Our start-up restores mobile-phone cover after storms, when masts are down and roads and airfields are cut. We need a catapult-launched fixed-wing unmanned aircraft, complete with its catapult. A small crew must be able to set it up on a rough field, and it lands on its belly on grass. Relief agencies want the first systems in their crews' hands before the next storm season; after that we plan 30 systems a year.

The aircraft carries our cell station: 156 mm wide, 260 mm long and 180 mm high, 8.2 kg, 28 V, 200 W. It has four M6 holes in its base on 116 × 210 mm, and two in its rear face, 100 mm apart and 85 mm up. Two dome antennas, 116 mm across, need a clear view of the ground. Other loads will follow in the same bay.

There may be no vehicle to hold the catapult, and the soil may be sand. The maker is a workshop for light aircraft and special vehicles. It has machining, sheet-metal, welding, wood, printing and plastics departments, and regular suppliers of castings, forgings, composites, mouldings, plating and electronics.

| Target or limit | Value |
|---|---|
| Fuel and load together | 34 kg |
| Dry aircraft with cell equipment, plus catapult | 127 kg at most |
| Site, ready to launch | 9 × 6 m at most |
| Longest piece in transport | 7 m |
| Acceleration of the airframe at launch | 10 g at most |
| Load factor in flight, full mass | 4 g |
| Top speed | 125 km/h at least |
| Endurance with the cell station | 8 h at least |
| Weather | light rain, dust, 0 to 40 °C |
| Build cost without cell equipment | about €80,000 |

The designer's answer:

**1. What the catapult has to throw**

I allow 50 kg for the empty aircraft, so it takes off at 84 kg. A wing of about 2.0 m² with drooped flaperons (lift coefficient 1.4) stalls near 22 m/s. I launch at 25 m/s. With 14 kg of moving catapult that is ½ × 98 × 25² = 31 kJ.

At a constant 10 g the stroke would be 3.2 m. I take 4.4 m, which needs 7.0 kN on average.

- **Elastic cord** loses. Its force falls from a peak to nothing, so the peak is about 14 kN, or 14.5 g.
- **Compressed air** wins. A 75 l receiver at 28 bar, expanding through the guide into a 69.8 mm bore, gives 8.0 kN at the start and 6.2 kN at the end.

**2. A catapult that passes under a propeller**

The barrel slides forward off a fixed guide tube and tows the aircraft by a 12 mm pin in two hooks. Its axis lies 200 mm under the thrust line. The propeller reaches 368 mm down, so a pusher would strike the barrel. A tractor propeller turns ahead of the barrel's nose.

The hooks lie inside the belly, clear of the ground at landing. Their slots fall aft at 45 degrees, so the aircraft runs off the pin when the barrel is stopped. A tether slipping at 3 kN stops the barrel's 4.4 kJ in about 1.5 m; 1.8 m is provided.

**3. Six metres of guide under an offset load**

The guide is 63.5 × 2.6 mm and 6.0 m long, in one piece, because the transport limit allows it and a joint would have to carry the bending.

Without a front support, the aircraft's weight bends it with 824 N × 5.6 m = 4.6 kN m. That is 630 MPa before the shot, and the nose sags. The aircraft's mass lies above the barrel, so the shot then bends the guide the other way, with 6.9 kN × 0.277 m = 1.9 kN m. So a bipod stands through the whole stroke, and its sprung saddle dips as each barrel coupling passes.

I estimate 2.0 kN m then remains at the root: 275 MPa. That is too much for 6061 (yield 240), so the guide is 42CrMo4 tempered to 750. Two clamps 180 mm apart lead the moment into welded webs, and four ground screws take the recoil.

**4. Shells for thirty aircraft a year**

Carbon shells from gel-coated moulds would block each mould until the resin cures. The cost aim decides against them. A thin polycarbonate skin is formed over a tool and becomes both mould and outer coat; carbon cloth is laid wet inside it. The tool is free again at once.

The price is dead weight, about 3 kg on the wings. Petrol also attacks polycarbonate, so filler and vent open through the aluminium floor frame.

Skins are 1.9 mm on the fuselage, 0.8 on the wing and 1.0 on the tailplane. Inside the wing are plywood ribs, with aluminium ones at the root and at the joiner's end, aluminium spar webs and bought carbon caps.

**5. Wings that come off above the cell station**

A shoulder wing lets one joiner tube, in its socket, cross 42 mm above the station. At 4 g each wing lifts 1.65 kN about 0.95 m outside its root, which is 1.57 kN m. In a 40 × 4 mm tube that would be 422 MPa, and the usual factor of 1.5 makes it 633 MPa, which breaks even 7075. So the wall is 6 mm, for 0.6 kg more: 328 MPa, or 492 with the factor. 7075 breaks at about 540, under a tenth more, so a wing must be loaded to 6 g before release; 6061 would yield. Two 10 mm pins per wing set incidence.

The antennas hang in pods under the wings; the fuselage hides from each only ground within about 12 degrees of the horizon, which the other sees. The T-tail keeps elevators out of the grass.

**6. Seven surfaces, one servo type**

Each surface has its own servo, and an eighth works the throttle. All are rated 2.4 N m, 6 N m peak. Need is taken at full travel, 125 km/h (740 Pa) and an assumed hinge-moment coefficient of 0.3.

| Axis | Needs | Has, rated / peak |
|---|---|---|
| Aileron, flaperon (467 × 110 mm) | 1.25 N m | 2.8 / 6.9 |
| Elevator (494 × 75 mm) | 0.6 N m | 2.4 / 6 |
| Rudder (440 × 248 mm mean) | 6.0 N m | 3.7 / 9.2 |
| Propeller, 7.5 kW at 6,500 rpm | 11 N m | 11 / 12.5 |

The rudder's full travel at top speed relies on the peak rating, so the autopilot limits it: from 25 degrees at 98 km/h down to 25 × 3.7 / 6.0 = 15 degrees at 125 km/h.

**7. Power, fuel and the station's ride**

A belt-driven 600 W generator feeds about 370 W of station, avionics, servos, engine electrics, fan and lights. A battery backs the flight bus only, so a dead generator sheds the load.

Two 5.6 l wing tanks and a 0.7 l header hold 8.9 kg of petrol.

The station floats on four rubber mounts. Two snubbers take over after 2.5 mm.

**8. How the pieces are made**

- *Formed polycarbonate, mostly routed afterwards:* the skins of fuselage, wings, tail and control surfaces, with draft at the noses of the foils.
- *Sintered PA12:* cowl, hoods, pods, tips, ventral skid, servo covers, saddle shoe. No tools at this volume; the closed skid needs holes for its powder.
- *Laser-cut plywood:* most ribs and frames; slots set all wing ribs between root and tip ends on the spar webs.
- *Laser-cut aluminium:* firewall, floor frame, pallet, horns, hinge ribs, catapult plates; precise holes are drilled, tapped or reamed afterwards. The base is welded.
- *Turned aluminium:* ferrules, end plug, rings, hub.
- *Sawn tube:* barrel, legs, arms and posts; the guide is galvanised.
- *Others:* rotationally moulded HDPE tanks in foam sleeves, which take up their scatter; a spun spinner; welded stainless exhaust; hot-bent PP wear strips.
- *Bought:* engine, propeller, generator, servos, avionics, fuel parts, receiver, valves, rope brake, ground screws, carbon sections and cloth.

**9. Looms and hoses**

Wing looms run through the rib noses to locking root connectors. The tail plug mates as the tailplane is set on its dowel. The engine loom, generator lead and fuel hose cross the firewall in separate grommets. Dry-break couplings part the wing fuel lines.

**10. Assembly and service**

1. Proof-pull the four ground screws and bolt the base to them; fit receiver, guide, barrel, bipod and brace.
2. Dress firewall, floor frame and engine on the bench.
3. Laminate the fuselage halves and close them round that core.
4. Build wings, tailplane and surfaces on their lower skins, then close them.
5. Fit servos, avionics, cowl, propeller and tailplane.
6. Slide the wings on the joiner and bolt them from below.
7. Raise the station on its pallet, ten M5 screws; set the aircraft on pin and rests.

Hinge rods can be drawn, and wear strips unscrew.

**11. Check against the brief**

| Target | Verdict |
|---|---|
| 34 kg fuel and load | To be tested; launch and wing are sized at 84 kg. Full tanks leave 25 kg for other loads, each to be balanced |
| 127 kg dry | **Missed**: about 58 + 88 = 146 kg estimated, and 37 kg more of screws and stakes in the ground; the steel guide alone is 23 kg. The catapult must lose 20 kg before release, first from its 28 kg receiver, and the buyer be asked whether the screws count |
| 9 × 6 m site | Met: 7.7 × 5.2 m; in the shot the barrel runs up to 6.2 m forward, and that ground must be clear |
| 7 m piece | Met: 6.0 m |
| 10 g airframe | Met at 84 kg: 8.3 kN / 98 kg = 85 m/s² = 8.6 g. With the cell station and full tanks, 67 kg, it would be 10.4 g, so the receiver must then be charged to only about 22 bar: 9.1 g even at 60 kg |
| 4 g in flight | To be tested; joiner at 328 MPa |
| 125 km/h | To be tested |
| 8 h | To be tested; fuel allows 1.1 kg/h |
| Station fit, 28 V, 200 W | Met at full engine speed: 600 W for 370 W; 166 × 608 mm clear opening in the floor frame, 42 mm free above; low speed to be tested |
| Weather | To be tested, also at 40 °C with the station on; hatches have gaskets, and the bay drains through the fan slots |
| €80,000 | Not costed; formed skins, printed shells and plain tube serve it |
| Small crew, rough field | Not shown: lifting 84 kg onto the catapult, driving the ground screws without a vehicle and levelling the fixed bipod legs must be worked out |
| Belly landing on grass | To be tested, once the blades stop level |
| Next storm season, then 30 a year | Not shown; lead times and work hours must be added up |

Weak spots that stay open:

- The aircraft leaves pitching up at an estimated 44 degrees/s, which the autopilot must catch. Caught late, it stalls and can fall on someone, so the elevators must stand nose-down at release. That angle is missing: it has to be worked out from the pitch inertia and the elevators' lift at 25 m/s, and must not fly the aircraft into the ground.
- Couplings meet the saddle at up to 25 m/s. The blow on shoe and springs must be calculated before the first shot.
- The station may see about 15 g on its snubbers. The buyer must be asked whether it bears that; if not, the snubbers must be softer.
- The ground screws' hold in sand is an estimate. If they give, the shot throws the base about. The recoil, 8.0 kN passing 0.18 m above the base's rear edge, and the guide's 2.0 kN m, taken to add, lift the front pair with 3.4 kN m / 0.87 m = 3.9 kN, or 2.0 kN each; sideways each screw takes 8.0 / 4 = 2.0 kN. So the crew pulls each one with twice that, 4 kN, first up and then along the guide, by hoist and load scale, before the base is bolted on and ties it to the others. If one creeps, there is no shot from that spot.
- The propeller has no brake, and a blade that stops low will strike at landing. The hub must be drilled so that compression stops the blades level, at an angle that needs a test.

Still to do before release; the model that follows has none of it yet: elevator setting, lighter catapult, propeller angle.

design.py (build123d, millimetres) builds the pieces and their assembly, and ends with product, the parts list, where each made piece names the folder of its shop programs. Its other words: bodies: what moves as one, the first standing still; joins: how the copies of a body hold; joints: a tree, each at 0 in the pose drawn; stops: copies that meet at the end of a range; loops: pins that close a linkage; couples: gears, screws, belts and cables; followers: pushed along until they touch; springs: their two ends; cables: drawn only; order: each copy with the way it comes from, and how far; show: about six seconds of the product at work; stands: false if it is held, hung or bolted down; mounted: what a wall, door or bench holds; yearly: how many are made in a year; spec: the ratings, loads, sizes and flows of such a product; drives: what moves each axis; tools: tool points with their payload. Part 1 of 6:

FILE: design.py
"""A catapult-launched, belly-landing fixed-wing unmanned aircraft, lying on its pneumatic launcher.

Places are given in the aircraft's frame: x to port, y aft from the spinner's tip, z up from the thrust line.
"""
import math
from dataclasses import dataclass
from functools import cache

from build123d import *



def sin(degrees):
    return math.sin(math.radians(degrees))


def cos(degrees):
    return math.cos(math.radians(degrees))


def tan(degrees):
    return math.tan(math.radians(degrees))


# ---------------------------------------------------------------- sizes
launch_angle, nose_height = 8, 1467
bond = 0.15  # glue line
seam = bond / 2  # each of two formed skins stands back so far from their seam
hull_skin, wing_skin, tail_skin, resin = 1.9, 0.8, 1, 0.1  # of a shell's wall: its formed skin, and the film under the laminate
press = 0.03  # by so much a hole is reamed under its dowel
clearance = {3: 3.4, 4: 4.5, 5: 5.5, 6: 6.6, 8: 9, 10: 11}
sunk_d = {4: 9.2, 6: 13.6}
pitch = {3: 0.5, 4: 0.7, 5: 0.8, 6: 1, 8: 1.25, 10: 1.5, 12: 1.75, 16: 2}

# Fuselage. A row: station, half width, half width of the belly, keel, chine, crown, shoulder radius, chine radius
hull_wall, tumblehome, crown_slope, belly_slope = 2.5, 2.5, 3, 1.2
cowl_front, cowl_seam, bay_end, boom_taper = 134, 455, 1320, 0.095
half_width, belly_half, keel, chine, chine_radius = 148, 128, -125, -90, 10
cowl_rows = [(cowl_front, 70, 32, -71, -36, 86, 46, 34), (200, 91, 55, -85, -50, 102, 52, 26), (280, 114, 82, -100, -64, 120, 56, 18),
             (370, 135, 109, -114, -79, 137, 55, 13), (cowl_seam, half_width, belly_half, keel, chine, 150, 50, chine_radius)]
bay_rows = [(y, half_width, belly_half, keel, chine, top, r, chine_radius)
            for y, top, r in [(cowl_seam, 150, 50), (590, 166, 33), (720, 183, 17), (850, 192, 12), (1000, 180, 13), (1160, 153, 18), (bay_end, 128, 24)]]
boom_rows = [(y, half_width - boom_taper * (y - bay_end), *rest, r) for y, *rest, r in
             [(bay_end, belly_half, keel, chine, 128, 24, chine_radius), (1760, 88, -96, -69, 96, 20, 10), (2100, 57, -73, -53, 72, 17, 10), (2260, 44, -60, -43, 60, 15, 10),
              (2420, 31, -42, -28, 49, 13, 9), (2560, 20, -26, -15, 39, 12, 8), (2680, 11, -12, -3, 30, 11, 7)]]
cone_rows = [(2580, 28, 18.5, -23.5, -13, 14, 11, 8), (2630, 21, 13, -19, -10, 10, 9, 7), (2700, 6, 3, -14, -9, 0, 3, 2)]
# The ventral skid, a flat fin with straight edges. A row: station, half thickness, bottom, top
skid_rows = [(2215, 9, -60, -40), (2530, 11, -110, 10), (2560, 11, -110, 14), (2646, 10, -98, 10), (2755, 7, -66, -3), (2796, 4, -34, -24)]
skid_wall, skid_room = 3, (2330, 2745)
skid_nose = 2240  # its feather edge is cut back to here
firewall_y, firewall_t = 490, 6
frame_t, frame_rim, loom_heights, loom_hole_d, loom_bore = 6, 26, (95, 73, 51, 29, 7), 13, 9
frame_stations = {"Front wing frame": 704, "Rear wing frame": 1116, "Bay bulkhead": bay_end - frame_t, "Boom frame": 1780, "Tail frame": 2200}
doubler_t, doubler_corners = 5, [(712, 116), (790, 108), (1112, 92), (1112, 128), (900, 164), (830, 171), (785, 171), (712, 156)]
bay_opening, pallet_half, pallet_t = (545, 1195), 102, 3
floor_half, floor_end, floor_t, floor_opening = 123, 1310, 5, (83, 587, 1270)  # the floor frame; its opening: half width, front, back
pallet_screw_x, pallet_screw_pitch = 93, 150
strip_t, strip_r, strip_length, strip_inner, strip_up, strip_screw_x, strip_screw_pitch, strip_offset = 4, 4, 345, 104, 34, 113, 130, 205
strip_bed = 0.3  # sealant under a wear strip
rear_strip, rear_strip_screws = (1258, 1370), (1272, 1298)
shield_span, shield_t, shield_inner = (453, 491), 0.8, 74  # heat shield behind the exhaust
tape_half, tape_t = 15, 0.5  # glass tape inside the seam of the two halves
air_holes, air_hole_x, air_hole_d = (512, 542, 612, 642), 40, 25  # from the rear hood's scoops down into the bay
fan_size, fan_holes, fan_y = (80, 32), 71.5, 960  # standard 80 mm fan
hatch_corners, hatch_lap = [(1328, -83), (1328, 94), (1765, 69), (1765, -62)], 17
hatch_t, gasket_t, hatch_frame_t = 1.5, 1, 3
# The hooks lie inside the belly, and their slots fall aft at release_angle
lug_x, lug_t, lug_span, lug_levels, lug_leg, lug_screws, lug_top_screw = 18.5, 12, (479, 578), (-100, -88, -70), 16, (548, 568), -79
release_angle, hook_room, hook_slot_half, hook_slot_front, horn_room_end = 45, 25.5, 27, 477, 536
tow_pin_d, tow_pin_length, tow_pin_z = 12, 50, -108
panel_t, panel_tabs = 4, (-30, 35)  # keel panel
switch_at, static_at, bush_hole = (561, 50), (1252, 40), 10.2
tail_eye_at, tail_eye = (2587, -66), (8, 1.5, 28)  # the hold-back cord's tube: diameter, wall, length
master_at, stub_at, satellite_at = (615, -10), (2050, 25), (1020, 40)  # all to starboard
filler_at, overflow_at, filler_hole = (-72, 522), (-50, 1290), 24  # in the floor frame, where spilt petrol falls clear

# Bought units. A unit: length, width, height, and the spacing of its four screws
battery, regulator, engine_unit = (160, 64, 62, 148, 48), (124, 46, 36, 112, 30), (124, 50, 26, 112, 34)
header_tank, fuel_pump, fuel_filter, coil = (160, 76), (104, 40, 36, 92, 26), (84, 26), (84, 34, 28, 72, 20)
autopilot, radio, transponder, altimeter = (154, 62, 46, 144, 48), (112, 64, 26, 102, 52), (100, 58, 22, 90, 46), (66, 44, 34, 56, 32)
station_size, station_y, station_feet, foot_size, altimeter_y = (156, 260, 180), 720, (116, 210), (30, 20), 1110
# Two snubbers, level with the base station's centre of mass, leave it a gap to float in every way, and then take shot and landing off its isolators
snubber_x, snubber_h, snubber_gap, snubber_grommet, snubber_spacer_d, snubber_washer = 50, 85, 2.5, (20, 34, 6), 10, (35, 3)  # a grommet: hole, flange, its thickness
snubber_t, snubber_bar, snubber_frame_x, snubber_bar_screws, snubber_feet, snubber_strut = 8, (158, 38, 22), 73, 22, (875, 1020), 10  # the bar: length, height, waist
filter_at, filter_foot, filter_foot_t = (118, 630), 19, 4
grommets, grommet_d, web_hole_d, web_hole_z = [(-112, 88), (-100, -84), (-44, -88)], 24, 14, 7  # engine loom, generator lead, fuel hose
board_size, board_holes, board_y, board_t, spacer_h, board_cover = (150, 90), (140, 80), 1440, 1.6, 8, (158, 98, 42, 170, 60)
board_sockets = {"generator": (-55, 30), "battery": (-55, -30), "payload": (-23, 30), "fan": (-10.5, 30), "avionics": (3, 30), "engine": (24, 30), "arming": (52, 30),
                 "port wing": (-22, -32), "starboard wing": (0, -32), "tail": (22, -32), "throttle": (44, -32)}

# Cowl and hoods
cowl_wall, tab_y, tab_t, tab_w, tab_heights = 2.5, 473, 7, 22, (72, -45)
vent_corners, vent_window = [(178, -9), (262, 27), (262, -41)], (412, 5, 46, 68)
cowl_opening = [(-36, 175), (36, 175), (62, 262), (62, 335), (134, 395), (134, 470), (-62, 470), (-62, 262)]
# A hood's row: station, half width at the deck, top, corner radius
hood_wall, hood_lean = 2.5, 10
front_hood_rows = [(140, 44, 94, 7), (180, 54, 152, 16), (225, 64, 208, 22), (262, 70, 234, 24)]
rear_hood_rows = [(428, 76, 246, 26), (520, 75, 243, 28), (600, 70, 229, 28), (680, 60, 208, 22), (770, 44, 190, 12)]
hood_inlet, hood_scoop = (56, 70, 158), [(478, 176), (478, 214), (545, 190)]
hood_baffle, chin_screw_x, exhaust_gap = 472, 46, (34, 30)  # the gap: inboard and ahead of the tailpipe's axis
hood_screws = [(50, 580), (26, 690)]
chin_split, chin_screw, hose_loop = (-40, -93), (24, -60), (30, 572, 668, 256)

# Wing: x along the span, y aft from the root's leading edge, z up from the chord plane
wing_y, wing_z, dihedral, incidence = 707, 134, 2.5, 4
root_chord, kink_x, kink_chord, kink_sweep, tip_length, tip_chord = 490, 2060, 338, 25, 380, 140
# Four plies at 45 degrees close the box from nose spar to rear web: 13 kN m2 in torsion, so full aileron at top speed twists the tip by under 0.5 degrees.
# At 4 g the spar caps bear 200 MPa.
wing_wall, wing_edge, tip_wall = 1.5, 1.8, 1.6
nose_draft = 0.025  # draft at the seam of two formed skins
upper_foil = [(0, 0), (0.048 * nose_draft, 0.048), (0.13, 0.092), (0.29, 0.092), (0.52, 0.092), (0.8, 0.043)]
flat_from = 0.2  # the underside is flat from this share of the chord
spar_y, spar_t, web_t, cap_w, cap_t, rib_t, root_rib_t = 128, 3, 4, 25, 3, 4, 6
tip_spigot, tip_screws, tail_spigot, tail_screw_y = 20, (100, 220), 16, 115
rib_stations = [195, 380, 595, 806, 1055, 1298, 1600, 1820, kink_x - tip_spigot - rib_t / 2]
joiner_rib, joiner_rib_t, tank_rib = 1, 8, 5  # the rib that takes the joiner's end, and the one beyond the tank
lap_fit = 1.05  # a rib's slot in the spar web is wider by the scatter of the rib's stock
tenon_span, mortise_w, nose_spar_d, nose_spar_wall, nose_spar_y = (-8, 22), 4.5, 12, 1, 7.7
joiner_d, joiner_wall, socket_d, socket_wall, joiner_at, engaged = 40, 6, 44, 1.8, (98, 17), 385
pin_d, pin_length, root_pins, root_plug, root_fuel = 10, 20, [(24, 4), (384, 4)], (54, 8), [(200, 0), (245, 12)]
wing_bolt_x, wing_bolt_hole, fuel_hole, coupling_span = 345, 13, 20, (16, 58)
tank_span, tank_front, tank_z, tank_root, tank_end, tank_wall = (10.5, 1250.5), 145, 7.5, (24.5, 11), (18.5, 10), 2
# The moulded tank strays by 1% and swells as much again: it lies in a foam sleeve, thicker by the play fore and aft, with a foam buffer at its end
tank_pad, tank_pad_y, tank_r, tank_sleeve_t, tank_play, tank_buffer = (24, 30, 5), 176, 6, 2, 1.5, (60, 26, 46)
pod_x, pod_screws, pod_wall, antenna_y, antenna_d, insert_d, insert_h = 838, (100, 326), 2.5, 138, 116, 22, 10
pod_depth, pod_tilt, antenna_h, antenna_screw_x, antenna_seat = 78, 4, 44, 44, 5  # the floor rises aft against the wing's underside
pod_rows = [(0, 68, 245, 60), (4, 54, 280, 66), (13, 41, 315, 71), (28, 36, 350, 74), (46, 35, 366, 73), (90, 36, 370, 68)]  # level above the floor, nose, tail, half width
pod_breather_at, pod_breather_d = (82, -18), 8
light_size, light_y, pitot_x, pitot_d, pitot_out = (96, 44, 36), 268, 14, 8, 90

# Tailplane and fin
tail_y, tail_z, tail_half, tail_tip, tail_chords, tail_sweep = 2516, 498, 604, 18, (284, 192), 47
tail_wall, tail_flank, tail_nose = 1.5, 0.055, 0.2
tail_block, tail_bolts, tail_spar, tail_way, tail_rib_x = (25, 24, 112, 45), (36, 90), (56, 16, 300), 74, 290
tail_spar_wall = 1
tail_plug_d, tail_plug_length, tail_plug_nose = 12, 12, (8.4, 7)
fin_top, fin_root, fin_lead, fin_sweep, fin_flank, fin_insert_t = 475, (70, 2196), 0.26, 38, 0.035, 12
rudder_foot, rudder_rake, fin_blend = (2615, 22), 4, 8
fairing_rows = [(-66, 4, 14, 24), (-58, 17, -2, 40), (-35, 29, -14, 53), (10, 34, -18, 57), (80, 31, -16, 55), (140, 21, -8, 42), (185, 4, 8, 20)]  # station, half width, bottom, top
camera_d, camera_z, fairing_screw_y = 16, 34, 105

# Control surfaces and their servos
surface_wall, surface_edge, hinge_d, hinge_rib_t, horn_t, end_gap = 1, 1.3, 4, 4, 3, 1.5
hinge_chamfer, joiner_chamfer = 0.8, 1
aileron_grip, elevator_grip, rudder_grip = 28, 22, 5  # so far a hinge rod stands out, to be drawn by
aileron_span, aileron_chord, aileron_nose, aileron_z, horn_from_split = (1075, 2027), 110, 15, 5.8, 162
elevator_span, elevator_chord, elevator_nose, elevator_horn = (75, 580), 75, 10, 160
rudder_length, rudder_chords, rudder_nose, rudder_horn = 440, (215, 280), 16, 372
aileron_horn_length, elevator_horn_length, rudder_horn_length, horn_root = 30, 26, 40, (22, 48)
servo_case, servo_holes, servo_offset, servo_z, arm_length, link_length = (38, 40, 20), (48, 10), 10, 10.3, 26, 65  # standard 40 x 20 servo
cover_size, cover_x, cover_screws, servo_frame, servo_window = (68, 76, 2), -19, (60, 67), (80, 86, 3), (52, 58)
clevis_pin_d, clevis_w, clip_size, bush_d = 2.5, 6, (1.9, 4.5, 0.5), 5.5  # DIN 6799 clip

# Engine, propeller and generator
prop_radius, prop_pitch, prop_y, prop_hub, prop_angle = 368, 460, 101, (70, 30), 25
blade_rows = [(26, 42, 20), (68, 46, 16), (130, 60, 11), (200, 58, 8), (280, 46, 5.5), (340, 28, 3.5), (prop_radius, 8, 1.6)]  # radius, chord, thickness
spinner_d, spinner_length, spinner_wall, blade_notch, post_length, clamp_t, backplate_t = 140, 120, 1.5, (54, 43), 75, 6, 8
notch_r = 3
hub_y, hub_length, pilot_d, crank_d, prop_circle, key_size = 124, 53, 32, 22, 50, (6, 6, 40)
keyway_to, washer_d, washer_t = crank_d / 2 + 2.8, 30, 6
cylinder_y, crankcase, mount_y, mount_t, mount_square, engine_bolts = 350, (136, 140, -8), 442, 8, 120, (84, 76)
isolator_d, generator_x, generator_d, generator_bolts, generator_washer_t = 30, -100, 50, 56, 1.6
isolator_length, standoff_thread, standoff_chamfer = 15, 12, 0.5  # short, stiff isolators on standoffs keep the hub clear of the cowl
pulley_y, pulley_ds, belt_w, belt_t, tail_shaft_d, generator_shaft_d = 458, (64, 32), 12, 2, 17, 8
port_at, header_corner, header_d, header_bend, flange_t, flange_bolts = (74, 330, 180), (102, 430, 138), 22, 40, 5, 42
muffler_d, muffler_span, muffler_wall, cap_wall, lagging_t = 50, (-60, 62), 1, 2, 3
tailpipe_levels, tailpipe_bend, tailpipe_angle, tailpipe_out = (-36, -100), 33, 70, 44  # it turns outboard, and ends above the wear strips
stay_span, stay_legs, stay_t, stay_screws, stay_screw_z = (376, 440), (20, 30), 1.5, (384, 397), -42
intake_x, intake_z, throttle_y, throttle_arm_x, throttle_travel, bracket_t = -78, 186, 344, -50, 80, 3  # the servo lies in the mouth of the front hood
bracket_screws, bracket_screw_z, injector_at, valve_cover = (268, 281), 163, (-57, 312, 202), (80, 90, 27)
barrier_t, barrier_span = 1, (365, 440)  # heat barrier inside the cowl, beside the muffler

# Launcher. Air shoots the barrel, with the aircraft on its tow pin and tail rest, off the guide tube inside it. The bipod, braced to the guide,
# stands through the whole stroke: the barrel slides over its saddle, which so carries the guide's front end, and dips under each coupling.
# The hold-back cord breaks as the shot begins; at its end the tether stops the barrel, and the aircraft runs on off the pin.
# 28 bar from 75 l, spread over guide and barrel, give 8.0 to 6.2 kN on the 69.8 bore: 25 m/s in 0.35 s for 84 kg and the barrel's 14 kg.
# The aircraft's mass lies above the axis and bends the tubes; the guide is 42CrMo4, tempered to a yield of 750.
# Two clamps 180 apart lead that moment into the base's webs, past valve and receiver; the recoil turns the base the other way.
barrel_z, barrel_d, barrel_wall, barrel_length, first_joint = -200, 76.2, 3.2, 1524, 2084
barrel_front, front_socket, lip, male_lip, spigot_r, coupling_cord = 600, 80, 6, 14, 41, 2.5  # a ferrule's lip seats the tube and leads the seal in
tube_play = 0.2  # a side, round drawn tube that is bonded in a turned seat
stroke, ring_stations, ring_length, band_w, band_t = 4400, (950, 1400, 2100, 3300, 4800), 30, 15, 1.5
glide_w, glide_t, piston_cord, run_out = 4.4, 1.5, (61, 3.5), 1800  # run-out: so far beyond the stroke the tether slips through its brake
safety_hole, safety_at, safety_face, mouth_r, cap_thread, plug_flange = 8.3, (17, 39.2), (12, 26), 40, 28, 5  # face: the spot face's diameter and level
stake_x, stake_d = 42, 13
cap_d, cap_front, tow_head_y, collar_t, collar_rim, slit = 80, 428, 489, 20, 12, 5
coupling_thread, pipe_d, pipe_wall, pipe_end, grip_r = (90, 2), 63.5, 2.6, 6760, 52
clamp_stations, clamp_foot, clamp_screws = (6520, 6700), 90, (52, 76)  # the guide's clamps: how far foot and screws lie under the axis
head_y, rest_y, bipod_fall = 951, 2545, 85.3  # unpinned, the bipod is laid down forward, on the nose of its saddle
saddle_half, leg_bush, arm_bush = 66, (14, 1.9), (10, 1.7)
# The saddle's shoe, a rocker with a round groove. A row: station aft of the bipod's head, gap under the barrel, underside, half width
saddle_rows = [(-141, 34, -82, 31), (-110, 26, -82, 31), (-70, 16, -58, 27), (-10, 0, -62, 31), (10, 0, -62, 31), (22, 1.7, -62, 31), (130, 17, -82, 24), (150, 25, -90, 24)]
saddle_r, saddle_pivot, saddle_ears, saddle_lips = 54, (-125, -68), (38, 16, -62, -72), (32, -53)  # ears: reach, half length, top, bottom; the head's lips: reach, top
saddle_spring, saddle_spring_x, saddle_bolt = (12.5, 25, 55), 14, 70  # ISO 10243 die spring: bore, outside, fitted length; the bolt's shoulder
channel_half, channel_t, channel_floor, head_tie, cheek_tie = 34.75, 3, -110, 26, 16  # a tie: what is left of the plate under the channel
channel_flange = [(-140, 54), (-112, 54), (-66, 30), (-42, 30), (-24, 15), (16, 15)]  # station and height
saddle_dip = 9.4  # until the shoe's ears meet the channel
clinch_nut = (8.7, 0.9, 11, 4)  # M6: shank and body, each across and high
brace_size, brace_wall, brace_at, brace_nose, brace_window = 20, 1.5, (-90, -8), 26, (22, -19.8, 8)  # behind the barrel, to starboard; its window: width, floor, top
brace_lug, brace_pin = (12, 42, 24), (6, 33.4, 19.6)  # the lug: thickness, radius, its arm's height; the pin: diameter, reach outboard and inboard
brace_tail, brace_plug = 14, (3, 8)  # a plug in each end: cap and shank
leg_size, leg_wall, leg_length, leg_angle, leg_pivot, crossbar_at, bar_size, bar_wall = 38, 2, 1480, 43, (75, -55), 549, 25, 2
arm_droop, arm_root, arm_reach, post_below, post_pitch = 5, (68, 29), 505, 295, 50
pad_size, pad_y = (40, 160, 6), 290
rest_plate, rest_overhang, rest_t, rest_band, upright_span = (76, 150, 6), 40, 12, 4, (13, 38)
rest_ears, rest_slit, rest_clamp_x = (54, 10), 2, -48  # the ears: reach and half height
leg_overhang, shoe_t, shoe_drop, foot_length, foot_width, foot_t, sleeve_size, sleeve_length, sleeve_pin = 22, 6, 42, 120, 70, 3, 30, 70, 35
receiver_d, receiver_length, receiver_nose, receiver_lift, receiver_knuckle = 406, 686, 6870, 15, 150  # its axis lies level, so far above its outlet
skirt_size, skirt_flare, receiver_feet, foot_flange = (290, 450), 4, (314, 300), 5
base_size, base_tail, base_stakes, base_web_t, base_web_gap, base_web_h, base_front = (340, 900, 8), 150, (220, 840), 6, 90, 104, (330, 4)
base_stake_d, base_stake_hole, stake_washer = 16, 24, (50, 3)  # the bolt in the head of a ground screw, 89 across and 1.3 m deep
foot_stake_d = 12  # driven 0.25 m deep
tether_d, brake_at, brake_size, brake_screws, brake_bore_z = 6, (-6, 470), (30, 60, 32), 88, 21
tether_groove, plug_hollow, plug_drill = (-1, 6, 45), (54, 78), 24  # in the rear ferrule: front, back, radius; in the end plug: diameter, depth


# ---------------------------------------------------------------- outlines
X, Y, Z = Vector(1, 0, 0), Vector(0, 1, 0), Vector(0, 0, 1)


def steps(a, b, count):
    return [a + (b - a) * k / count for k in range(count + 1)]


def row(rows, at):
    """The row at a station, on curves through the given rows that never overshoot them."""
    k = min(max(sum(r[0] <= at for r in rows) - 1, 0), len(rows) - 2)
    rates = [[(v - u) / (b[0] - a[0]) for u, v in zip(a, b)] for a, b in zip(rows, rows[1:])]
    slopes = [rates[0], *([2 * p * q / (p + q) if p * q > 0 else 0 for p, q in zip(a, b)] for a, b in zip(rates, rates[1:])), rates[-1]]
    h = rows[k + 1][0] - rows[k][0]
    t = (at - rows[k][0]) / h
    return [(1 + 2 * t) * (1 - t) ** 2 * a + t * (1 - t) ** 2 * h * p + t * t * (3 - 2 * t) * b + t * t * (t - 1) * h * q
            for a, b, p, q in zip(rows[k], rows[k + 1], slopes[k], slopes[k + 1])]


def inset(points, wall):
    """An open line of points, moved to its right by wall."""
    points = [Vector(*p) for p in points]
    normals = [Vector((b - a).Y, (a - b).X).normalized() for a, b in zip(points, points[1:])]
    normals = [normals[0], *normals, normals[-1]]
    return [p + (a + b) * (wall / (1 + a.dot(b))) for p, a, b in zip(points, normals, normals[1:])]


def lining(points, wall):
    """The inside of a skin whose first point lies on its seam, and whose last is trimmed square."""
    nose, *rest, tail = inset(points, wall)
    return [Vector(nose.X, 0), *rest, tail + (tail - rest[-1]) * ((points[-1][0] - tail.X) / (tail - rest[-1]).X)]


def rounded(points, radii=0):
    """A closed outline on XY whose corners have these radii."""
    points = [Vector(*p) for p in points]
    radii = radii if isinstance(radii, (list, tuple)) else [radii] * len(points)
    corners = []
    for before, p, after, r in zip(points[-1:] + points, points, points[1:] + points[:1], radii):
        a, b = (before - p).normalized(), (after - p).normalized()
        half = a.get_angle(b) / 2
        corners.append((p + a * (r / tan(half)), p + (a + b).normalized() * (r / sin(half) - r), p + b * (r / tan(half))) if r else (p,))
    edges = []
    for this, following in zip(corners, corners[1:] + corners[:1]):
        edges += [Edge.make_three_point_arc(*this)] if len(this) == 3 else []
        edges.append(Edge.make_line(this[-1], following[0]))
    return Wire(edges)


def patch(points, radii=0):
    """That outline as a face that looks up."""
    face = Face(rounded(points, radii))
    return face if face.normal_at().Z > 0 else -face


def box_corners(x0, x1, y0, y1):
    return [(x0, y0), (x1, y0), (x1, y1), (x0, y1)]


def chain(points, curves):
    """Edges through a foil's points: so many cubic curves, then straight flanks."""
    points = [Vector(*p) for p in points]
    rest = points[3 * curves:]
    return [Edge.make_bezier(*points[3 * k:3 * k + 4]) for k in range(curves)] + [Edge.make_line(a, b) for a, b in zip(rest, rest[1:])]


def height(points, curves, y):
    """How high such a chain is at y."""
    points = [Vector(*p) for p in points]
    for k in range(curves):
        a, b, c, d = points[3 * k:3 * k + 4]
        if y <= d.X:
            low, high = 0, 1
            for _ in range(30):
                t = (low + high) / 2
                p = a * (1 - t) ** 3 + b * (3 * t * (1 - t) ** 2) + c * (3 * t * t * (1 - t)) + d * t ** 3
                low, high = (t, high) if p.X < y else (low, t)
            return p.Y
    rest = points[3 * curves:]
    a, b = next(((a, b) for a, b in zip(rest, rest[1:]) if y <= b.X), rest[-2:])
    return a.Y + (b.Y - a.Y) * (y - a.X) / (b.X - a.X)


def across(y):
    """The plane across the fuselage at a station: x to port, z up."""
    return Plane.XZ.offset(-y)


def prism(face, plane, start, end):
    return Solid.extrude(plane.offset(start) * face, plane.z_dir * (end - start))


def rod(start, end, d):
    way = Vector(end) - Vector(start)
    return Solid.make_cylinder(d / 2, way.length, Plane(start, z_dir=way))


def block(x0, x1, y0, y1, z0, z1):
    return Solid.make_box(x1 - x0, y1 - y0, z1 - z0, Plane((x0, y0, z0)))


# ---------------------------------------------------------------- the fuselage's skin
def hull_corners(r, wall=0.0):
    """Crown, shoulder, chine, belly edge and keel of a row's port half."""
    _, width, belly, bottom, knuckle, top = r[:6]
    shoulder = (width - top * tan(tumblehome)) / (1 - tan(tumblehome) * tan(crown_slope))
    return inset([(0, top), (shoulder, top - shoulder * tan(crown_slope)), (width - knuckle * tan(tumblehome), knuckle),
                  (belly, bottom + belly * tan(belly_slope)), (0, bottom)], wall)


def hull_section(r, wall=0.0, past=None):
    """A row's whole outline, or its port half run on past the middle."""
    top, shoulder, knuckle, edge, bottom = hull_corners(r, wall)
    radii = [max(v - wall, 1) for v in (r[6], r[7], r[7])]
    x = -(past or 0)
    top, bottom = (p + (q - p) * ((x - p.X) / (q.X - p.X)) for p, q in ((top, shoulder), (bottom, edge)))
    port = [top, shoulder, knuckle, edge, bottom]
    if past is not None:
        return rounded(port, [0, *radii, 0])
    return rounded(port + [Vector(-p.X, p.Y) for p in port[3:0:-1]], [0, *radii, 0, *radii[::-1]])


def hull(rows, wall=0.0, past=None, before=0.0, after=0.0, count=12):
    """A length of fuselage, or with wall the room in it."""
    sections = [across(y) * hull_section(row(rows, y), wall, past) for y in steps(rows[0][0] - before, rows[-1][0] + after, count)]
    return Solid.make_loft(sections)


def hull_row(y):
    return row(cowl_rows if y < cowl_seam else bay_rows if y < bay_end else boom_rows, y)


def facet(k, y, share=0.5, x=None, z=None):
    """A place on the port skin, its z outward and its y aft. k: 0 deck, 1 side, 2 chine, 3 belly."""
    def point(station, shift=0.0):
        a, b = hull_corners(hull_row(station))[k:k + 2]
        t = (x - a.X) / (b.X - a.X) if x is not None else (z - a.Y) / (b.Y - a.Y) if z is not None else share
        p = a + (b - a) * (t + shift)
        return Vector(p.X, station, p.Y)
    aft, onward = point(y + 1) - point(y), point(y, 0.1) - point(y)
    normal = onward.cross(aft).normalized()
    return Location(Plane(point(y), aft.cross(normal), normal))


def hinge_station(z):
    """Where the rudder's hinge lies at a height."""
    return rudder_foot[0] + (z - rudder_foot[1]) * tan(rudder_rake)


def fin_half(z, y):
    """Half the fin's thickness on its flat flank."""
    return rudder_nose + fin_flank * (hinge_station(z) - y)


def fin_foil(z, wall=0.0):
    lead, hinge = fin_root[1] + (z - fin_root[0]) * tan(fin_sweep) + wall / cos(fin_sweep), hinge_station(z)
    nose = fin_lead * (hinge - lead) + 16
    flank = [(y, fin_half(z, y) - wall) for y in (lead + 0.4 * nose, lead + nose, hinge + 30)]
    return [(lead, 0), (lead + nose_draft * flank[0][1], 0.55 * flank[0][1]), *flank]


def fin(wall=0.0, past=0.0, above=0.0):
    """The fin's port half, or the room in it, run on past the middle."""
    def section(z):
        foil = fin_foil(z, wall)
        (lead, _), (end, _) = foil[0], foil[-1]
        skirt = [foil[-1], (end, -past), (lead - past / 20, -past), foil[0]] if past else [foil[-1], (end, 0), foil[0]]
        return Plane((0, 0, z), Y, -Z) * Wire(chain(foil, 1) + chain(skirt, 0))
    return Solid.make_loft([section(z) for z in steps(16, fin_top + above, 6)])


def boom(wall=0.0, past=12, above=0):
    """The port half of boom and fin with the blend between them, or the room in it."""
    tube_, blade = hull(boom_rows, wall, past, count=30), fin(wall, past, above)
    body = (tube_ + blade).solid()
    root = [e for e in body.edges() if e.center().X > 1 - past and e.center().Y < rudder_foot[0] + 15 and e.center().Z > rudder_foot[1]
            and all(s.shell().distance_to(e @ 0.5) < 0.01 for s in (tube_, blade))]
    return body.fillet(fin_blend + wall, root)


def hood(rows, wall=0.0, before=0.0, after=0.0):
    def section(y):
        _, half, top, r = row(rows, y)
        deck = hull_row(y)[5]
        foot, shoulder = half + 45 * tan(hood_lean) - wall, half - (top - deck) * tan(hood_lean) - wall
        return across(y) * rounded([(-foot, deck - 45 - wall), (foot, deck - 45 - wall), (shoulder, top - wall), (-shoulder, top - wall)], [0, 0, r - wall, r - wall])
    return Solid.make_loft([section(y) for y in steps(rows[0][0] - before, rows[-1][0] + after, 7)])


# ---------------------------------------------------------------- the skins of wing, tailplane and control surfaces
trailing_slope = (root_chord - kink_chord - kink_sweep) / kink_x


def trailing(x):
    return root_chord - trailing_slope * x


def leading(x):
    if x <= kink_x:
        return kink_sweep * x / kink_x
    return kink_sweep + (trailing(kink_x + tip_length) - tip_chord - kink_sweep) * (x - kink_x) / tip_length


def wing_depth(x, y):
    """How far the flat underside lies below the chord plane."""
    return wing_edge + (trailing(x) - y) * tan(incidence)


def wing_upper(x, short=0.0):
    lead, chord = leading(x), trailing(x) - leading(x) - short
    return [(lead + u * chord, v * chord) for u, v in upper_foil] + [(lead + chord, wing_edge)], 2


def wing_lower(x, short=0.0):
    lead, chord = leading(x), trailing(x) - leading(x) - short
    flank = [(lead + u * chord, wing_depth(x, lead + u * chord + short)) for u in (flat_from / 3, flat_from, 1)]
    return [(lead, 0), (lead + 0.034 * chord * nose_draft, 0.034 * chord), *flank], 1


def tail_edges(x):
    """Leading and trailing edge of the tailplane."""
    share = abs(x) / tail_half
    return tail_sweep * share, tail_chords[0] + (tail_sweep + tail_chords[1] - tail_chords[0]) * share


def tail_depth(x, y):
    return elevator_nose + tail_flank * (tail_edges(x)[1] - elevator_chord - y)


def tail_foil(x):
    lead, trail = tail_edges(x)
    nose = tail_nose * (trail - lead)
    flank = [(y, tail_depth(x, y)) for y in (lead + 0.45 * nose, lead + nose, trail - elevator_chord)]
    return [(lead, 0), (lead + 0.5 * flank[0][1] * nose_draft, 0.5 * flank[0][1]), *flank, (trail, tail_wall + 0.3)], 1


def surface_foil(nose, chord):
    """Half a control surface: a round nose about the hinge and a straight flank."""
    turn = 90 + math.degrees(math.asin((nose - surface_edge) / chord))
    handle, tangent = nose * 4 / 3 * tan(turn / 4), Vector(-nose * cos(turn), nose * sin(turn))
    return [(-nose, 0), (handle * nose_draft - nose, handle), tuple(tangent - Vector(sin(turn), cos(turn)) * handle)[:2], tuple(tangent)[:2], (chord, surface_edge)], 1


def foil_outline(upper, lower, wall=0.0):
    """The closed outline of a section, or with wall the inside of its skins."""
    top, bottom = lining(upper[0], wall), [Vector(p.X, -p.Y) for p in lining(lower[0], wall)]
    return Wire(chain(top, upper[1]) + [Edge.make_line(top[-1], bottom[-1])] + chain(bottom, lower[1]))


def span_loft(section, start, end):
    return Solid.make_loft([Plane.YZ.offset(x) * section(x) for x in steps(start, end, max(round(abs(end - start) / 170), 3))])


def skin(foil, layer, start, end):
    """A layer of a half shell above the chord plane, from one depth under its outside to another."""
    def section(x):
        points, curves = foil(x)
        outer, inner = (lining(points, depth) for depth in layer)
        return Wire(chain(outer, curves) + [Edge.make_line(outer[-1], inner[-1])] + chain(inner, curves) + [Edge.make_line(inner[0], outer[0])])
    return span_loft(section, start, end).split(Plane.XY.offset(seam))


POD_FLOOR = Pos(0, 0, -pod_depth) * Rot(pod_tilt, 0, 0)


def pod_body(wall=0.0):
    """A blunt, upright nose and a tail that sweeps up to the wing; it runs on into the wing."""
    def section(z):
        _, nose, tail, half = row(pod_rows, z - wall)
        nose, tail, half = nose + wall, tail - wall, half - wall
        side = [(0, nose), (0.7 * half, nose), (half, nose + 0.35 * (antenna_y - nose)), (half, antenna_y), (half, antenna_y + 0.6 * (tail - antenna_y)), (0.6 * half, tail), (0, tail)]
        return POD_FLOOR * Pos(0, 0, z) * Wire(chain(side, 2) + chain([(-u, v) for u, v in side[::-1]], 2))
    return Solid.make_loft([section(z + wall) for z in (0, 4, 10, 19, 31, 46, 66, 90)])


def fairing_body(wall=0.0):
    def section(y):
        _, half, bottom, top = row(fairing_rows, y)
        return across(y) * Pos(0, (top + bottom) / 2) * Rot(0, 0, 90) * Wire(Edge.make_ellipse((top - bottom) / 2 - wall, half - wall))
    stations = [r[0] for r in fairing_rows]
    stations = sorted(stations + [(a + b) / 2 for a, b in zip(stations, stations[1:])])
    return Solid.make_loft([section(y) for y in (stations[2:-1] if wall else stations)])


# ---------------------------------------------------------------- where things stand
def point(place, x=0.0, y=0.0, z=0.0):
    return (place * Pos(x, y, z)).position


def way(place, axis):
    return point(place, *axis) - place.position


def frame(origin, x_dir, z_dir):
    return Location(Plane(origin, x_dir, z_dir))


def other(place, axis=X):
    """The starboard twin of a place, for a piece that is symmetric (or mirrored) along that axis of its own."""
    origin, x_dir, z_dir = (Vector(-v.X, v.Y, v.Z) for v in (place.position, way(place, X), way(place, Z)))
    return frame(origin, -x_dir if axis == X else x_dir, -z_dir if axis == Z else z_dir)


def pair(*places, axis=X):
    return [*places, *(other(p, axis) for p in places)]


def grid(place, dx, dy, z=0.0):
    return [place * Pos(u * dx / 2, v * dy / 2, z) for u in (-1, 1) for v in (-1, 1)]


def seen_from_side(place, y, z):
    """Where the side view's point y, z falls on a place's own XY."""
    normal = way(place, Z)
    spot = Vector((place.position - Vector(0, y, z)).dot(normal) / normal.X, y, z)
    return tuple(point(place.inverse(), *spot))[:2]


def shrunk(corners, by):
    """A clockwise outline, moved inward."""
    return [tuple(p)[:2] for p in inset([corners[-1], *corners, corners[0]], by)[1:-1]]


AIR = Pos(0, 0, nose_height) * Rot(-launch_angle, 0, 0)
GROUND = AIR.inverse()
WING = Pos(half_width - wing_z * tan(tumblehome), wing_y, wing_z) * Rot(0, -dihedral, 0) * Rot(-incidence, 0, 0)
TAIL = Pos(0, tail_y, tail_z)
FIN = frame((0, 0, 0), -Z, X)
PROP = Pos(0, prop_y, 0) * Rot(0, prop_angle, 0) * frame((0, 0, 0), Z, -Y)
OVER, TO_X, RIB, UPRIGHT = Rot(0, 180, 0), Rot(0, 90, 0), Location(Plane.YZ), Location(Plane.XZ)
AT = {}  # each piece's copies, port before starboard


def aft(y, x=0.0, z=0.0):
    """A place whose z points aft."""
    return frame((x, y, z), X, Y)


def forward(y, x=0.0, z=0.0):
    return frame((x, y, z), X, -Y)


def loom_x(y, z):
    """The middle of a frame's rim, where the looms run."""
    return hull_row(y)[1] - z * tan(tumblehome) - hull_wall - frame_rim / 2


# Fuselage
bay_middle = sum(bay_opening) / 2
floor_z = keel + floor_half * tan(belly_slope) + hull_wall + 0.03
SIDE, HATCH = facet(1, wing_y, z=wing_z), facet(1, 1540, z=0)
HOSE = [facet(0, y, x=hose_loop[0]) for y in hose_loop[1:3]]
wall_back = firewall_y + firewall_t
PALLET = Pos(0, bay_middle, floor_z)
POST = Pos(0, *rudder_foot) * Rot(-rudder_rake, 0, 0)
hatch_line = shrunk(hatch_corners, hatch_lap / 2)
AT["Fuselage port half"] = AT["Fuselage starboard half"] = AT["Fuselage port laminate"] = AT["Fuselage starboard laminate"] = [Location()]
AT["Cowl"] = AT["Heat barrier"] = AT["Chin"] = AT["Front hood"] = AT["Rear hood"] = [Location()]
SKID_NEST = Rot(0, 0, 45) * Rot(35, 0, 0)  # the skid is built aslant, as it lies in the printer
AT["Ventral skid"] = [SKID_NEST.inverse()]
AT["Firewall"] = [forward(firewall_y + firewall_t / 2)]
AT.update({name: [forward(y + frame_t / 2)] for name, y in frame_stations.items()})
AT["Frame grommet"] = [AT["Rear wing frame"][0] * Pos(k * loom_x(frame_stations["Rear wing frame"], z), z) for k in (1, -1) for z in loom_heights]
AT["Fin post"] = [POST * forward(-rudder_nose - 3 - frame_t / 2)]
AT["Fin insert"] = [frame((0, 0, fin_top + 0.5 - fin_insert_t / 2), Y, Z)]
AT["Keel panel"] = [RIB]
AT["Root doubler"] = pair(SIDE * Pos(0, 0, -hull_wall - 0.03 - doubler_t / 2), axis=Z)
floor_top, tow_pin_y = floor_z + floor_t, tow_head_y + collar_t / 2
AT["Floor frame"] = [Pos(0, 0, floor_z + floor_t / 2)]
AT["Deck tape"] = AT["Boom tape"] = AT["Keel tape"] = [Location()]
AT["Pallet"] = [PALLET * Pos(0, 0, -pallet_t / 2)]
AT["Pallet screw"] = pair(*[PALLET * Pos(pallet_screw_x, k * pallet_screw_pitch, -pallet_t) * OVER for k in range(-2, 3)])
AT["Wear strip"] = pair(*[facet(3, bay_middle + k * strip_offset, x=strip_inner) * Pos(0, 0, strip_bed) for k in (-1, 1)], axis=Y)
AT["Strip screw"] = pair(*[facet(3, bay_middle + k * strip_offset + j * strip_screw_pitch, x=strip_screw_x) * Pos(0, 0, strip_bed + strip_t) for k in (-1, 1) for j in (-1, 0, 1)])
AT["Port rear strip"], AT["Starboard rear strip"] = ([p] for p in pair(facet(3, bay_middle, x=strip_inner) * Pos(0, sum(rear_strip) / 2 - bay_middle, strip_bed), axis=Y))
AT["Rear strip screw"] = pair(*[facet(3, y, x=strip_screw_x) * Pos(0, 0, strip_bed + strip_t) for y in rear_strip_screws])
AT["Heat shield"] = [facet(3, sum(shield_span) / 2, x=shield_inner) * Pos(0, 0, 0.08)]
AT["Hatch frame"] = pair(HATCH * Pos(0, 0, -hull_wall - 0.03 - hatch_frame_t / 2), axis=Z)
AT["Hatch gasket"] = pair(HATCH * Pos(0, 0, gasket_t / 2), axis=Z)
AT["Hatch"] = pair(HATCH * Pos(0, 0, 0.85 * gasket_t + hatch_t / 2), axis=Z)
AT["Hatch screw"] = pair(*[HATCH * Pos(*seen_from_side(HATCH, a[0] + (b[0] - a[0]) * t, a[1] + (b[1] - a[1]) * t), 0.85 * gasket_t + hatch_t)
                           for a, b in (hatch_line[1:3], hatch_line[::3]) for t in steps(0, 1, 3)])
AT["Launch lug"] = pair(Pos(lug_x, 0, 0) * RIB, axis=Z)
AT["Lug screw"] = pair(forward(firewall_y, lug_x, lug_top_screw), *[Pos(lug_x, y, floor_z) * OVER for y in lug_screws])
AT["Cowl screw"] = pair(*[facet(1, tab_y, z=z) for z in tab_heights])
AT["Chin screw"] = pair(facet(3, tab_y, x=chin_screw_x))
AT["Nose screw"] = pair(forward(cowl_front, *chin_screw))
AT["Hood screw"] = pair(*[facet(0, y, x=x) * Pos(0, 0, -hull_wall) * OVER for x, y in hood_screws])
AT["Switch nut"] = [facet(1, switch_at[0], z=switch_at[1]), other(facet(1, master_at[0], z=master_at[1]))]
AT["Arming switch"], AT["Master switch"] = ([p * Pos(0, 0, -hull_wall)] for p in AT["Switch nut"])
AT["Vent fitting"], AT["Deck grommet"] = [HOSE[0] * Pos(0, 0, -hull_wall - 0.05)], [HOSE[1] * Pos(0, 0, -hull_wall / 2)]
AT["Fuel valve"], AT["Vent outlet"] = [Pos(*filler_at, floor_z) * OVER], [Pos(*overflow_at, floor_z) * OVER]
AT["Fitting nut"] = [HOSE[0] * Pos(0, 0, 0.02), Pos(*filler_at, floor_top), Pos(*overflow_at, floor_top)]
AT["Static port"], AT["Tail eye"] = [facet(1, static_at[0], z=static_at[1]) * Pos(0, 0, 0.05)], [Pos(0, *tail_eye_at) * TO_X]
AT["Stub antenna"] = [other(facet(3, stub_at[0], x=stub_at[1]))]
AT["Antenna nut"] = [AT["Stub antenna"][0] * Pos(0, 0, -hull_wall - 0.05) * OVER]
AT["Satellite antenna"] = [other(facet(0, satellite_at[0], x=satellite_at[1])) * Pos(0, 0, 0.1)]
AT["Radio dipole"] = [AT["Fin post"][0] * Pos(0, 260, frame_t / 2)]

# Units on the firewall, the keel panel and the pallet
UP = Rot(0, 0, 90)
firewall_units = {"Battery": (aft(wall_back, 0, 104), battery), "Regulator": (aft(wall_back, 112, -5) * UP, regulator),
                  "Engine controller": (aft(wall_back, -113, 3) * UP, engine_unit), "Fuel pump": (aft(wall_back, 80, -88), fuel_pump),
                  "Ignition coil": (forward(firewall_y, 0, 104), coil)}
panel_units = {"Autopilot": (RIB * Pos(1640, 3, panel_t / 2), autopilot), "Radio": (RIB * Pos(board_y, 5, -panel_t / 2) * OVER, radio),
               "Transponder": (RIB * Pos(1640, 3, -panel_t / 2) * OVER, transponder)}
AT.update({name: [place] for name, (place, _) in {**firewall_units, **panel_units}.items()})
AT["Header tank"], AT["Fuel filter"] = [aft(wall_back)], [Pos(*filter_at, floor_top) * UP]
tank_feet, filter_feet = (60, header_tank[1] + 16), fuel_filter[1] + 14
AT["Firewall screw"] = [*(p for place, size in firewall_units.values() for p in grid(place, *size[3:], 3)), *grid(AT["Header tank"][0], *tank_feet, 3)]
AT["Filter screw"] = [AT["Fuel filter"][0] * Pos(k * filter_feet / 2, filter_foot, filter_foot_t) for k in (-1, 1)]
AT["Grommet"] = [forward(firewall_y + firewall_t / 2, x, z) for x, z in grommets]
BOARD = RIB * Pos(board_y, 5, panel_t / 2)
AT["Board spacer"], AT["Power board"] = grid(BOARD, *board_holes), [BOARD * Pos(0, 0, spacer_h)]
AT["Board screw"], AT["Board cover"] = grid(BOARD, *board_holes, spacer_h + board_t), [BOARD]
AT["Panel screw"] = [*(p for place, size in panel_units.values() for p in grid(place, *size[3:], 3)), *grid(BOARD, *board_cover[3:], 3)]
AT["Payload isolator"] = [p * OVER for p in grid(Pos(0, station_y, floor_z), *station_feet, foot_size[1])]
AT["Payload screw"] = [p * Pos(0, 0, foot_size[1] + pallet_t) for p in AT["Payload isolator"]]
AT["Base station"] = [Pos(0, station_y, floor_z + foot_size[1])]
station_back, snubber_z, snubber_length = station_y + station_size[1] / 2, floor_z + foot_size[1] + snubber_h, snubber_t + 2 * (snubber_grommet[2] + snubber_gap)
snubber_y = station_back + snubber_length / 2
AT["Snubber bar"], AT["Snubber frame"] = [forward(snubber_y, 0, snubber_z)], pair(Pos(snubber_frame_x, 0, 0) * RIB, axis=Z)
AT["Snubber bar screw"] = grid(AT["Snubber bar"][0], 2 * snubber_frame_x, snubber_bar_screws, snubber_t / 2)
AT["Snubber frame screw"] = pair(*[Pos(snubber_frame_x, y, floor_z - pallet_t) * OVER for y in snubber_feet])
AT["Snubber grommet"], AT["Snubber spacer"], AT["Snubber washer"], AT["Snubber bolt"] = (
    pair(aft(y, snubber_x, snubber_z)) for y in (snubber_y, station_back, station_back + snubber_length, station_back + snubber_length + snubber_washer[1]))
AT["Laser altimeter"] = [Pos(0, altimeter_y, floor_z)]
AT["Altimeter screw"] = grid(AT["Laser altimeter"][0], *altimeter[3:], 3)
AT["Bay fan"] = [Pos(0, fan_y, floor_z)]
AT["Fan screw"] = grid(AT["Bay fan"][0], fan_holes, fan_holes, fan_size[1])


# Wing
def underside(x, y, depth=wing_depth):
    """A place on the wing's flat underside (or at another depth), in the wing's frame, its z upward."""
    here, out, back = (Vector(u, v, -depth(u, v)) for u, v in ((x, y), (x + 1, y), (x, y + 1)))
    return frame(here, out - here, (out - here).cross(back - here))

def wing_ceiling(x, y):
    return height(inset(wing_upper(x)[0], wing_wall + bond), 2, y)


def wing_floor(x, y):
    return -height(inset(wing_lower(x)[0], wing_wall + bond), 1, y)


def cap_top(x):
    ends = [min(wing_ceiling(u, spar_y + k * cap_w / 2) for k in (-1, 1)) for u in (0, kink_x)]
    return ends[0] + (ends[1] - ends[0]) * x / kink_x


def tank_section(x, wall=0.0, play=0.0):
    """The tank across the wing at a station, about its middle plane."""
    share = (x - tank_span[0]) / (tank_span[1] - tank_span[0])
    front, rear = (a + (b - a) * share for a, b in zip(tank_root, tank_end))
    nose, back = tank_front - play, web_front(x) - 8 + play
    return rounded(shrunk([(nose, -front), (nose, front), (back, rear), (back, -rear)], wall), 8 - wall)


def web_front(x):
    return trailing(x) - aileron_chord - (aileron_nose + 3 + web_t) * math.hypot(1, trailing_slope)


spar_span = (root_rib_t + 0.1, rib_stations[-1] - rib_t / 2 - 0.1)
spar_middle = sum(spar_span) / 2
JOINER = frame(point(WING, 0, *joiner_at), Y, X)
LOWER_CAP = underside(spar_middle, spar_y) * Pos(0, 0, wing_wall + bond + cap_t / 2)
UPPER_CAP = frame((spar_middle, spar_y, cap_top(spar_middle) - cap_t / 2), (kink_x, 0, cap_top(kink_x) - cap_top(0)), (cap_top(0) - cap_top(kink_x), 0, kink_x))
POD = WING * underside(pod_x, 0)
pod_spots = [point((WING.inverse() * POD).inverse(), pod_x, y, -wing_depth(pod_x, y)) for y in pod_screws]
ROOT = WING * RIB * OVER  # z into the fuselage, x forward
root_x, socket_length = JOINER.position.X, engaged + 9
AT["Port wing upper skin"], AT["Starboard wing upper skin"] = pair(WING)[:1], pair(WING)[1:]
AT["Port wing lower skin"], AT["Starboard wing lower skin"] = pair(WING * OVER)[:1], pair(WING * OVER)[1:]
AT.update({name.replace("skin", "laminate"): AT[name] for name in list(AT) if name.endswith("skin")})
AT["Port root rib"], AT["Starboard root rib"] = ([p] for p in pair(WING * Pos(root_rib_t / 2, 0, 0) * RIB, axis=Z))
wing_ribs = [f"Wing rib {letter}" for letter in "ABCDEFGHI"]
rib_ts = [joiner_rib_t if k == joiner_rib else rib_t for k in range(len(rib_stations))]
AT.update({name: pair(WING * Pos(x, 0, 0) * RIB, axis=Z) for name, x in zip(wing_ribs, rib_stations)})
AT["Spar web"] = pair(WING * Pos(0, spar_y, 0) * UPRIGHT, axis=Z)
AT["Spar cap"] = pair(WING * LOWER_CAP, WING * UPPER_CAP)
AT["Nose spar"] = pair(WING * frame((spar_middle, leading(spar_middle) + nose_spar_y, 0), Z, (kink_x, kink_sweep, 0)))
AT["Wing joiner"] = AT["Centre socket"] = [Pos(-root_x, 0, 0) * JOINER]
AT["Wing socket tube"] = pair(JOINER * Pos(0, 0, 1.2 + socket_length / 2))
AT["Socket plug"] = pair(JOINER * Pos(0, 0, engaged + 0.5 + rib_t / 2))
AT["Incidence pin"] = pair(*[frame(point(WING, root_rib_t, y, z), Y, -X) for y, z in root_pins])
AT["Wing bolt"] = pair(JOINER * Pos(0, -socket_d / 2, wing_bolt_x) * UPRIGHT)
AT["Wing receptacle"] = pair(ROOT * Pos(-root_plug[0], root_plug[1], 0))
AT["Wing plug"] = [p * Pos(0, 0, 8) for p in AT["Wing receptacle"]]
AT["Wing tank"] = AT["Tank sleeve"] = pair(WING * Pos(0, 0, tank_z), axis=Z)
AT["Tank pad"] = pair(WING * Pos(root_rib_t + tank_pad[2] / 2, tank_pad_y, tank_z) * RIB, axis=Z)
AT["Tank buffer"] = pair(WING * Pos(rib_stations[tank_rib] - rib_t / 2 - tank_buffer[2] / 2, tank_pad_y + 16, tank_z) * RIB, axis=Z)
AT["Tank fitting"] = AT["Fuel coupling"] = pair(*[ROOT * Pos(-y, z, -tank_span[0]) for y, z in root_fuel])
TIP, NEST = WING * Pos(kink_x + 0.05, 0, 0), Rot(0, 30, 0)  # a tip is built aslant, as it lies in the printer
AT["Port wing tip"], AT["Starboard wing tip"] = ([p] for p in pair(TIP * NEST.inverse()))
tip_seats = [[underside(kink_x - tip_spigot / 2, y) * OVER for y in tip_screws],
             [underside(kink_x - tip_spigot / 2, y, lambda u, v: -height(*wing_upper(u), v)) * Pos(0, 0, 0.03) for y in tip_screws]]  # below, above
AT["Tip screw"] = pair(*[WING * p for p in tip_seats[0] + tip_seats[1]])
LIGHT = TIP * Pos(tip_length, light_y, 2) * RIB
AT["Position light"] = pair(LIGHT, axis=Y)
AT["Light screw"] = pair(*[LIGHT * Pos(k * (light_size[0] / 2 - 6), 0, 3) for k in (-1, 1)])
AT["Pitot probe"] = [TIP * forward(leading(kink_x + pitot_x), pitot_x, 2)]
AT["Pod"] = pair(POD * Pos(0, 0, -0.02))
AT["Hard point"] = pair(*[POD * Pos(p.X, p.Y, wing_wall + 0.05) for p in pod_spots])
AT["Pod screw"] = pair(*[POD * Pos(p.X, p.Y, -4.02) * OVER for p in pod_spots])
AT["Pod antenna"] = [p * POD_FLOOR * Pos(0, antenna_y, 0) * OVER for p in AT["Pod"]]
AT["Antenna screw"] = [p * Pos(k * antenna_screw_x, 0, antenna_seat) for p in AT["Pod antenna"] for k in (-1, 1)]

# Tailplane
centre_rib_x = (tail_block[0] + rib_t) / 2 + 0.05
AT["Tailplane upper skin"] = AT["Tailplane upper laminate"] = [TAIL]
AT["Tailplane lower skin"] = AT["Tailplane lower laminate"] = [TAIL * OVER]
AT["Tailplane block"] = AT["Tail fairing"] = [TAIL]
AT["Tailplane spar"] = [TAIL * Pos(0, tail_spar[0], 0) * TO_X]
AT["Tailplane centre rib"] = pair(TAIL * Pos(centre_rib_x, 0, 0) * RIB, axis=Z)
AT["Tailplane rib"] = pair(TAIL * Pos(tail_rib_x, 0, 0) * RIB, axis=Z)
AT["Tailplane tip"] = pair(TAIL * Pos(tail_half + 0.05, 0, 0), axis=Z)
AT["Tailplane tip screw"] = pair(TAIL * underside(tail_half - tail_spigot / 2, tail_screw_y, tail_depth) * OVER * Pos(0, 0, 0.25))
AT["Tailplane bolt"] = [TAIL * Pos(0, y, tail_block[3] / 2) for y in tail_bolts]
AT["Tailplane dowel"] = [TAIL * Pos(0, tail_spar[0], -tail_block[3] / 2 - 9)]
AT["Tail receptacle"] = AT["Tail plug"] = [TAIL * Pos(0, tail_way, -tail_block[3] / 2)]
AT["Fairing screw"] = [TAIL * Pos(0, fairing_screw_y, tail_block[3] / 2 + 4)]
AT["Tail camera"] = [TAIL * forward(fairing_rows[1][0] + 4, 0, camera_z)]


# Control surfaces
@dataclass
class Control:
    """A lever on a hinge, and the servo and pushrod that work it. x lies along the hinge, y aft, and the lever points to -z."""
    hinge: Location
    servo: Location
    arm: Location
    pushrod: Location
    travel: tuple


def linkage(parent, hinge, horn, depth, wall, travel):
    """The servo lies on the flat flank that depth(x, y) gives, one pushrod ahead of the horn's pin."""
    near, far = (Vector(p.X, p.Y, -depth(p.X, p.Y)) for p in (hinge.position, point(hinge, 0, -60, 0)))
    flank = frame(near, way(hinge, X), way(hinge, X).cross(near - far)) * Pos(0, 0, wall + 0.03 + servo_z)
    pin = point(flank.inverse() * hinge, 0, 0, -horn)
    rise = math.degrees(math.asin((pin.Z + arm_length) / link_length))
    servo = parent * flank * Pos(0, pin.Y - link_length * cos(rise), 0)
    return Control(parent * hinge, servo, servo, servo * Pos(0, 0, -arm_length) * Rot(rise, 0, 0), travel)


def twin(c):
    return Control(other(c.hinge), other(c.servo, Z), other(c.arm, Y), other(c.pushrod), c.travel)


surface_inset = hinge_rib_t + end_gap
aileron_run, elevator_run, rudder_run = aileron_span[1] - aileron_span[0], elevator_span[1] - elevator_span[0], rudder_length + 2 * surface_inset
aileron_length, elevator_length = (aileron_run - hinge_rib_t) / 2 - surface_inset - end_gap, elevator_run - 2 * surface_inset
aileron_droop = math.degrees(math.atan2(aileron_z, aileron_chord))
tail_slope = (tail_chords[0] - tail_chords[1] - tail_sweep) / tail_half
WING_HINGE = Pos(aileron_span[0], trailing(aileron_span[0]) - aileron_chord, aileron_z) * Rot(0, 0, -math.degrees(math.atan(trailing_slope)))
TAIL_HINGE = Pos(elevator_span[0], tail_edges(elevator_span[0])[1] - elevator_chord, 0) * Rot(0, 0, -math.degrees(math.atan(tail_slope)))
FIN_HINGE = FIN.inverse() * POST * Pos(0, 0, rudder_length + surface_inset) * FIN
wing_surfaces = [WING_HINGE * Pos(x, 0, 0) * Rot(-aileron_droop, 0, 0) for x in (surface_inset + aileron_length / 2, aileron_run - surface_inset - aileron_length / 2)]
ELEVATOR, RUDDER = TAIL_HINGE * Pos(elevator_run / 2, 0, 0), FIN_HINGE * Pos(rudder_run / 2, 0, 0)
aileron_horn_x, elevator_horn_x, rudder_horn_x = aileron_length / 2 - horn_from_split, elevator_horn - elevator_length / 2, rudder_horn - rudder_length / 2
THROTTLE = Pos(throttle_arm_x, throttle_y, intake_z)
SHUT = Rot(throttle_travel / 2, 0, 0)
controls = {"port flaperon": linkage(WING, wing_surfaces[0] * Pos(aileron_horn_x, 0, 0), aileron_horn_length, wing_depth, wing_wall, (-20, 40)),
            "port aileron": linkage(WING, wing_surfaces[1] * Pos(-aileron_horn_x, 0, 0), aileron_horn_length, wing_depth, wing_wall, (-20, 20)),
            "port elevator": linkage(TAIL, ELEVATOR * Pos(elevator_horn_x, 0, 0), elevator_horn_length, tail_depth, tail_wall, (-20, 20))}
controls.update({name.replace("port", "starboard"): twin(c) for name, c in list(controls.items())})
controls["rudder"] = linkage(FIN, RUDDER * Pos(rudder_horn_x, 0, 0), rudder_horn_length, lambda x, y: fin_half(-x, y), hull_wall, (-25, 25))
controls["throttle"] = Control(THROTTLE * SHUT, THROTTLE * Pos(0, -link_length, 0) * OVER, THROTTLE * Pos(0, -link_length, 0) * SHUT * Rot(0, 0, 180),
                               Pos(0, -link_length, 0) * THROTTLE * SHUT * Pos(0, 0, -arm_length) * SHUT.inverse(), (0, throttle_travel))
seats = [controls[name].servo * Pos(0, -servo_offset, -servo_z) for name in ("port flaperon", "port aileron", "port elevator", "rudder")]


def all_seats(offsets, axis=X):
    """Places on each of the seven servo seats: three to port, three to starboard, the rudder's."""
    return pair(*[seat * p for seat in seats[:3] for p in offsets], axis=axis) + [seats[3] * p for p in offsets]


cable_holes = [point(WING.inverse() * seat, -60).X for seat in seats[:2]]
AT["Web grommet"] = pair(*[WING * Pos(x, spar_y, web_hole_z) * UPRIGHT for x in cable_holes])
AT["Servo"], AT["Servo arm"] = [c.servo for c in controls.values()], [c.arm for c in controls.values()]
AT["Servo cover"], AT["Mirrored servo cover"] = seats, [other(p) for p in seats[:3]]
AT["Servo frame"] = all_seats([Pos(cover_x, 0, servo_frame[2] / 2)], Z)
AT["Cover screw"] = all_seats([p * OVER for p in grid(Pos(cover_x, 0, -cover_size[2]), *cover_screws)])
lug_face = -13.5
servo_screws = grid(Pos(lug_face, 0, 0) * TO_X, servo_holes[1], servo_holes[0])
AT["Servo screw"] = all_seats([Pos(0, 0, servo_z) * p for p in servo_screws])
AT["Throttle servo screw"] = [controls["throttle"].servo * Pos(0, -servo_offset, 0) * p for p in servo_screws]
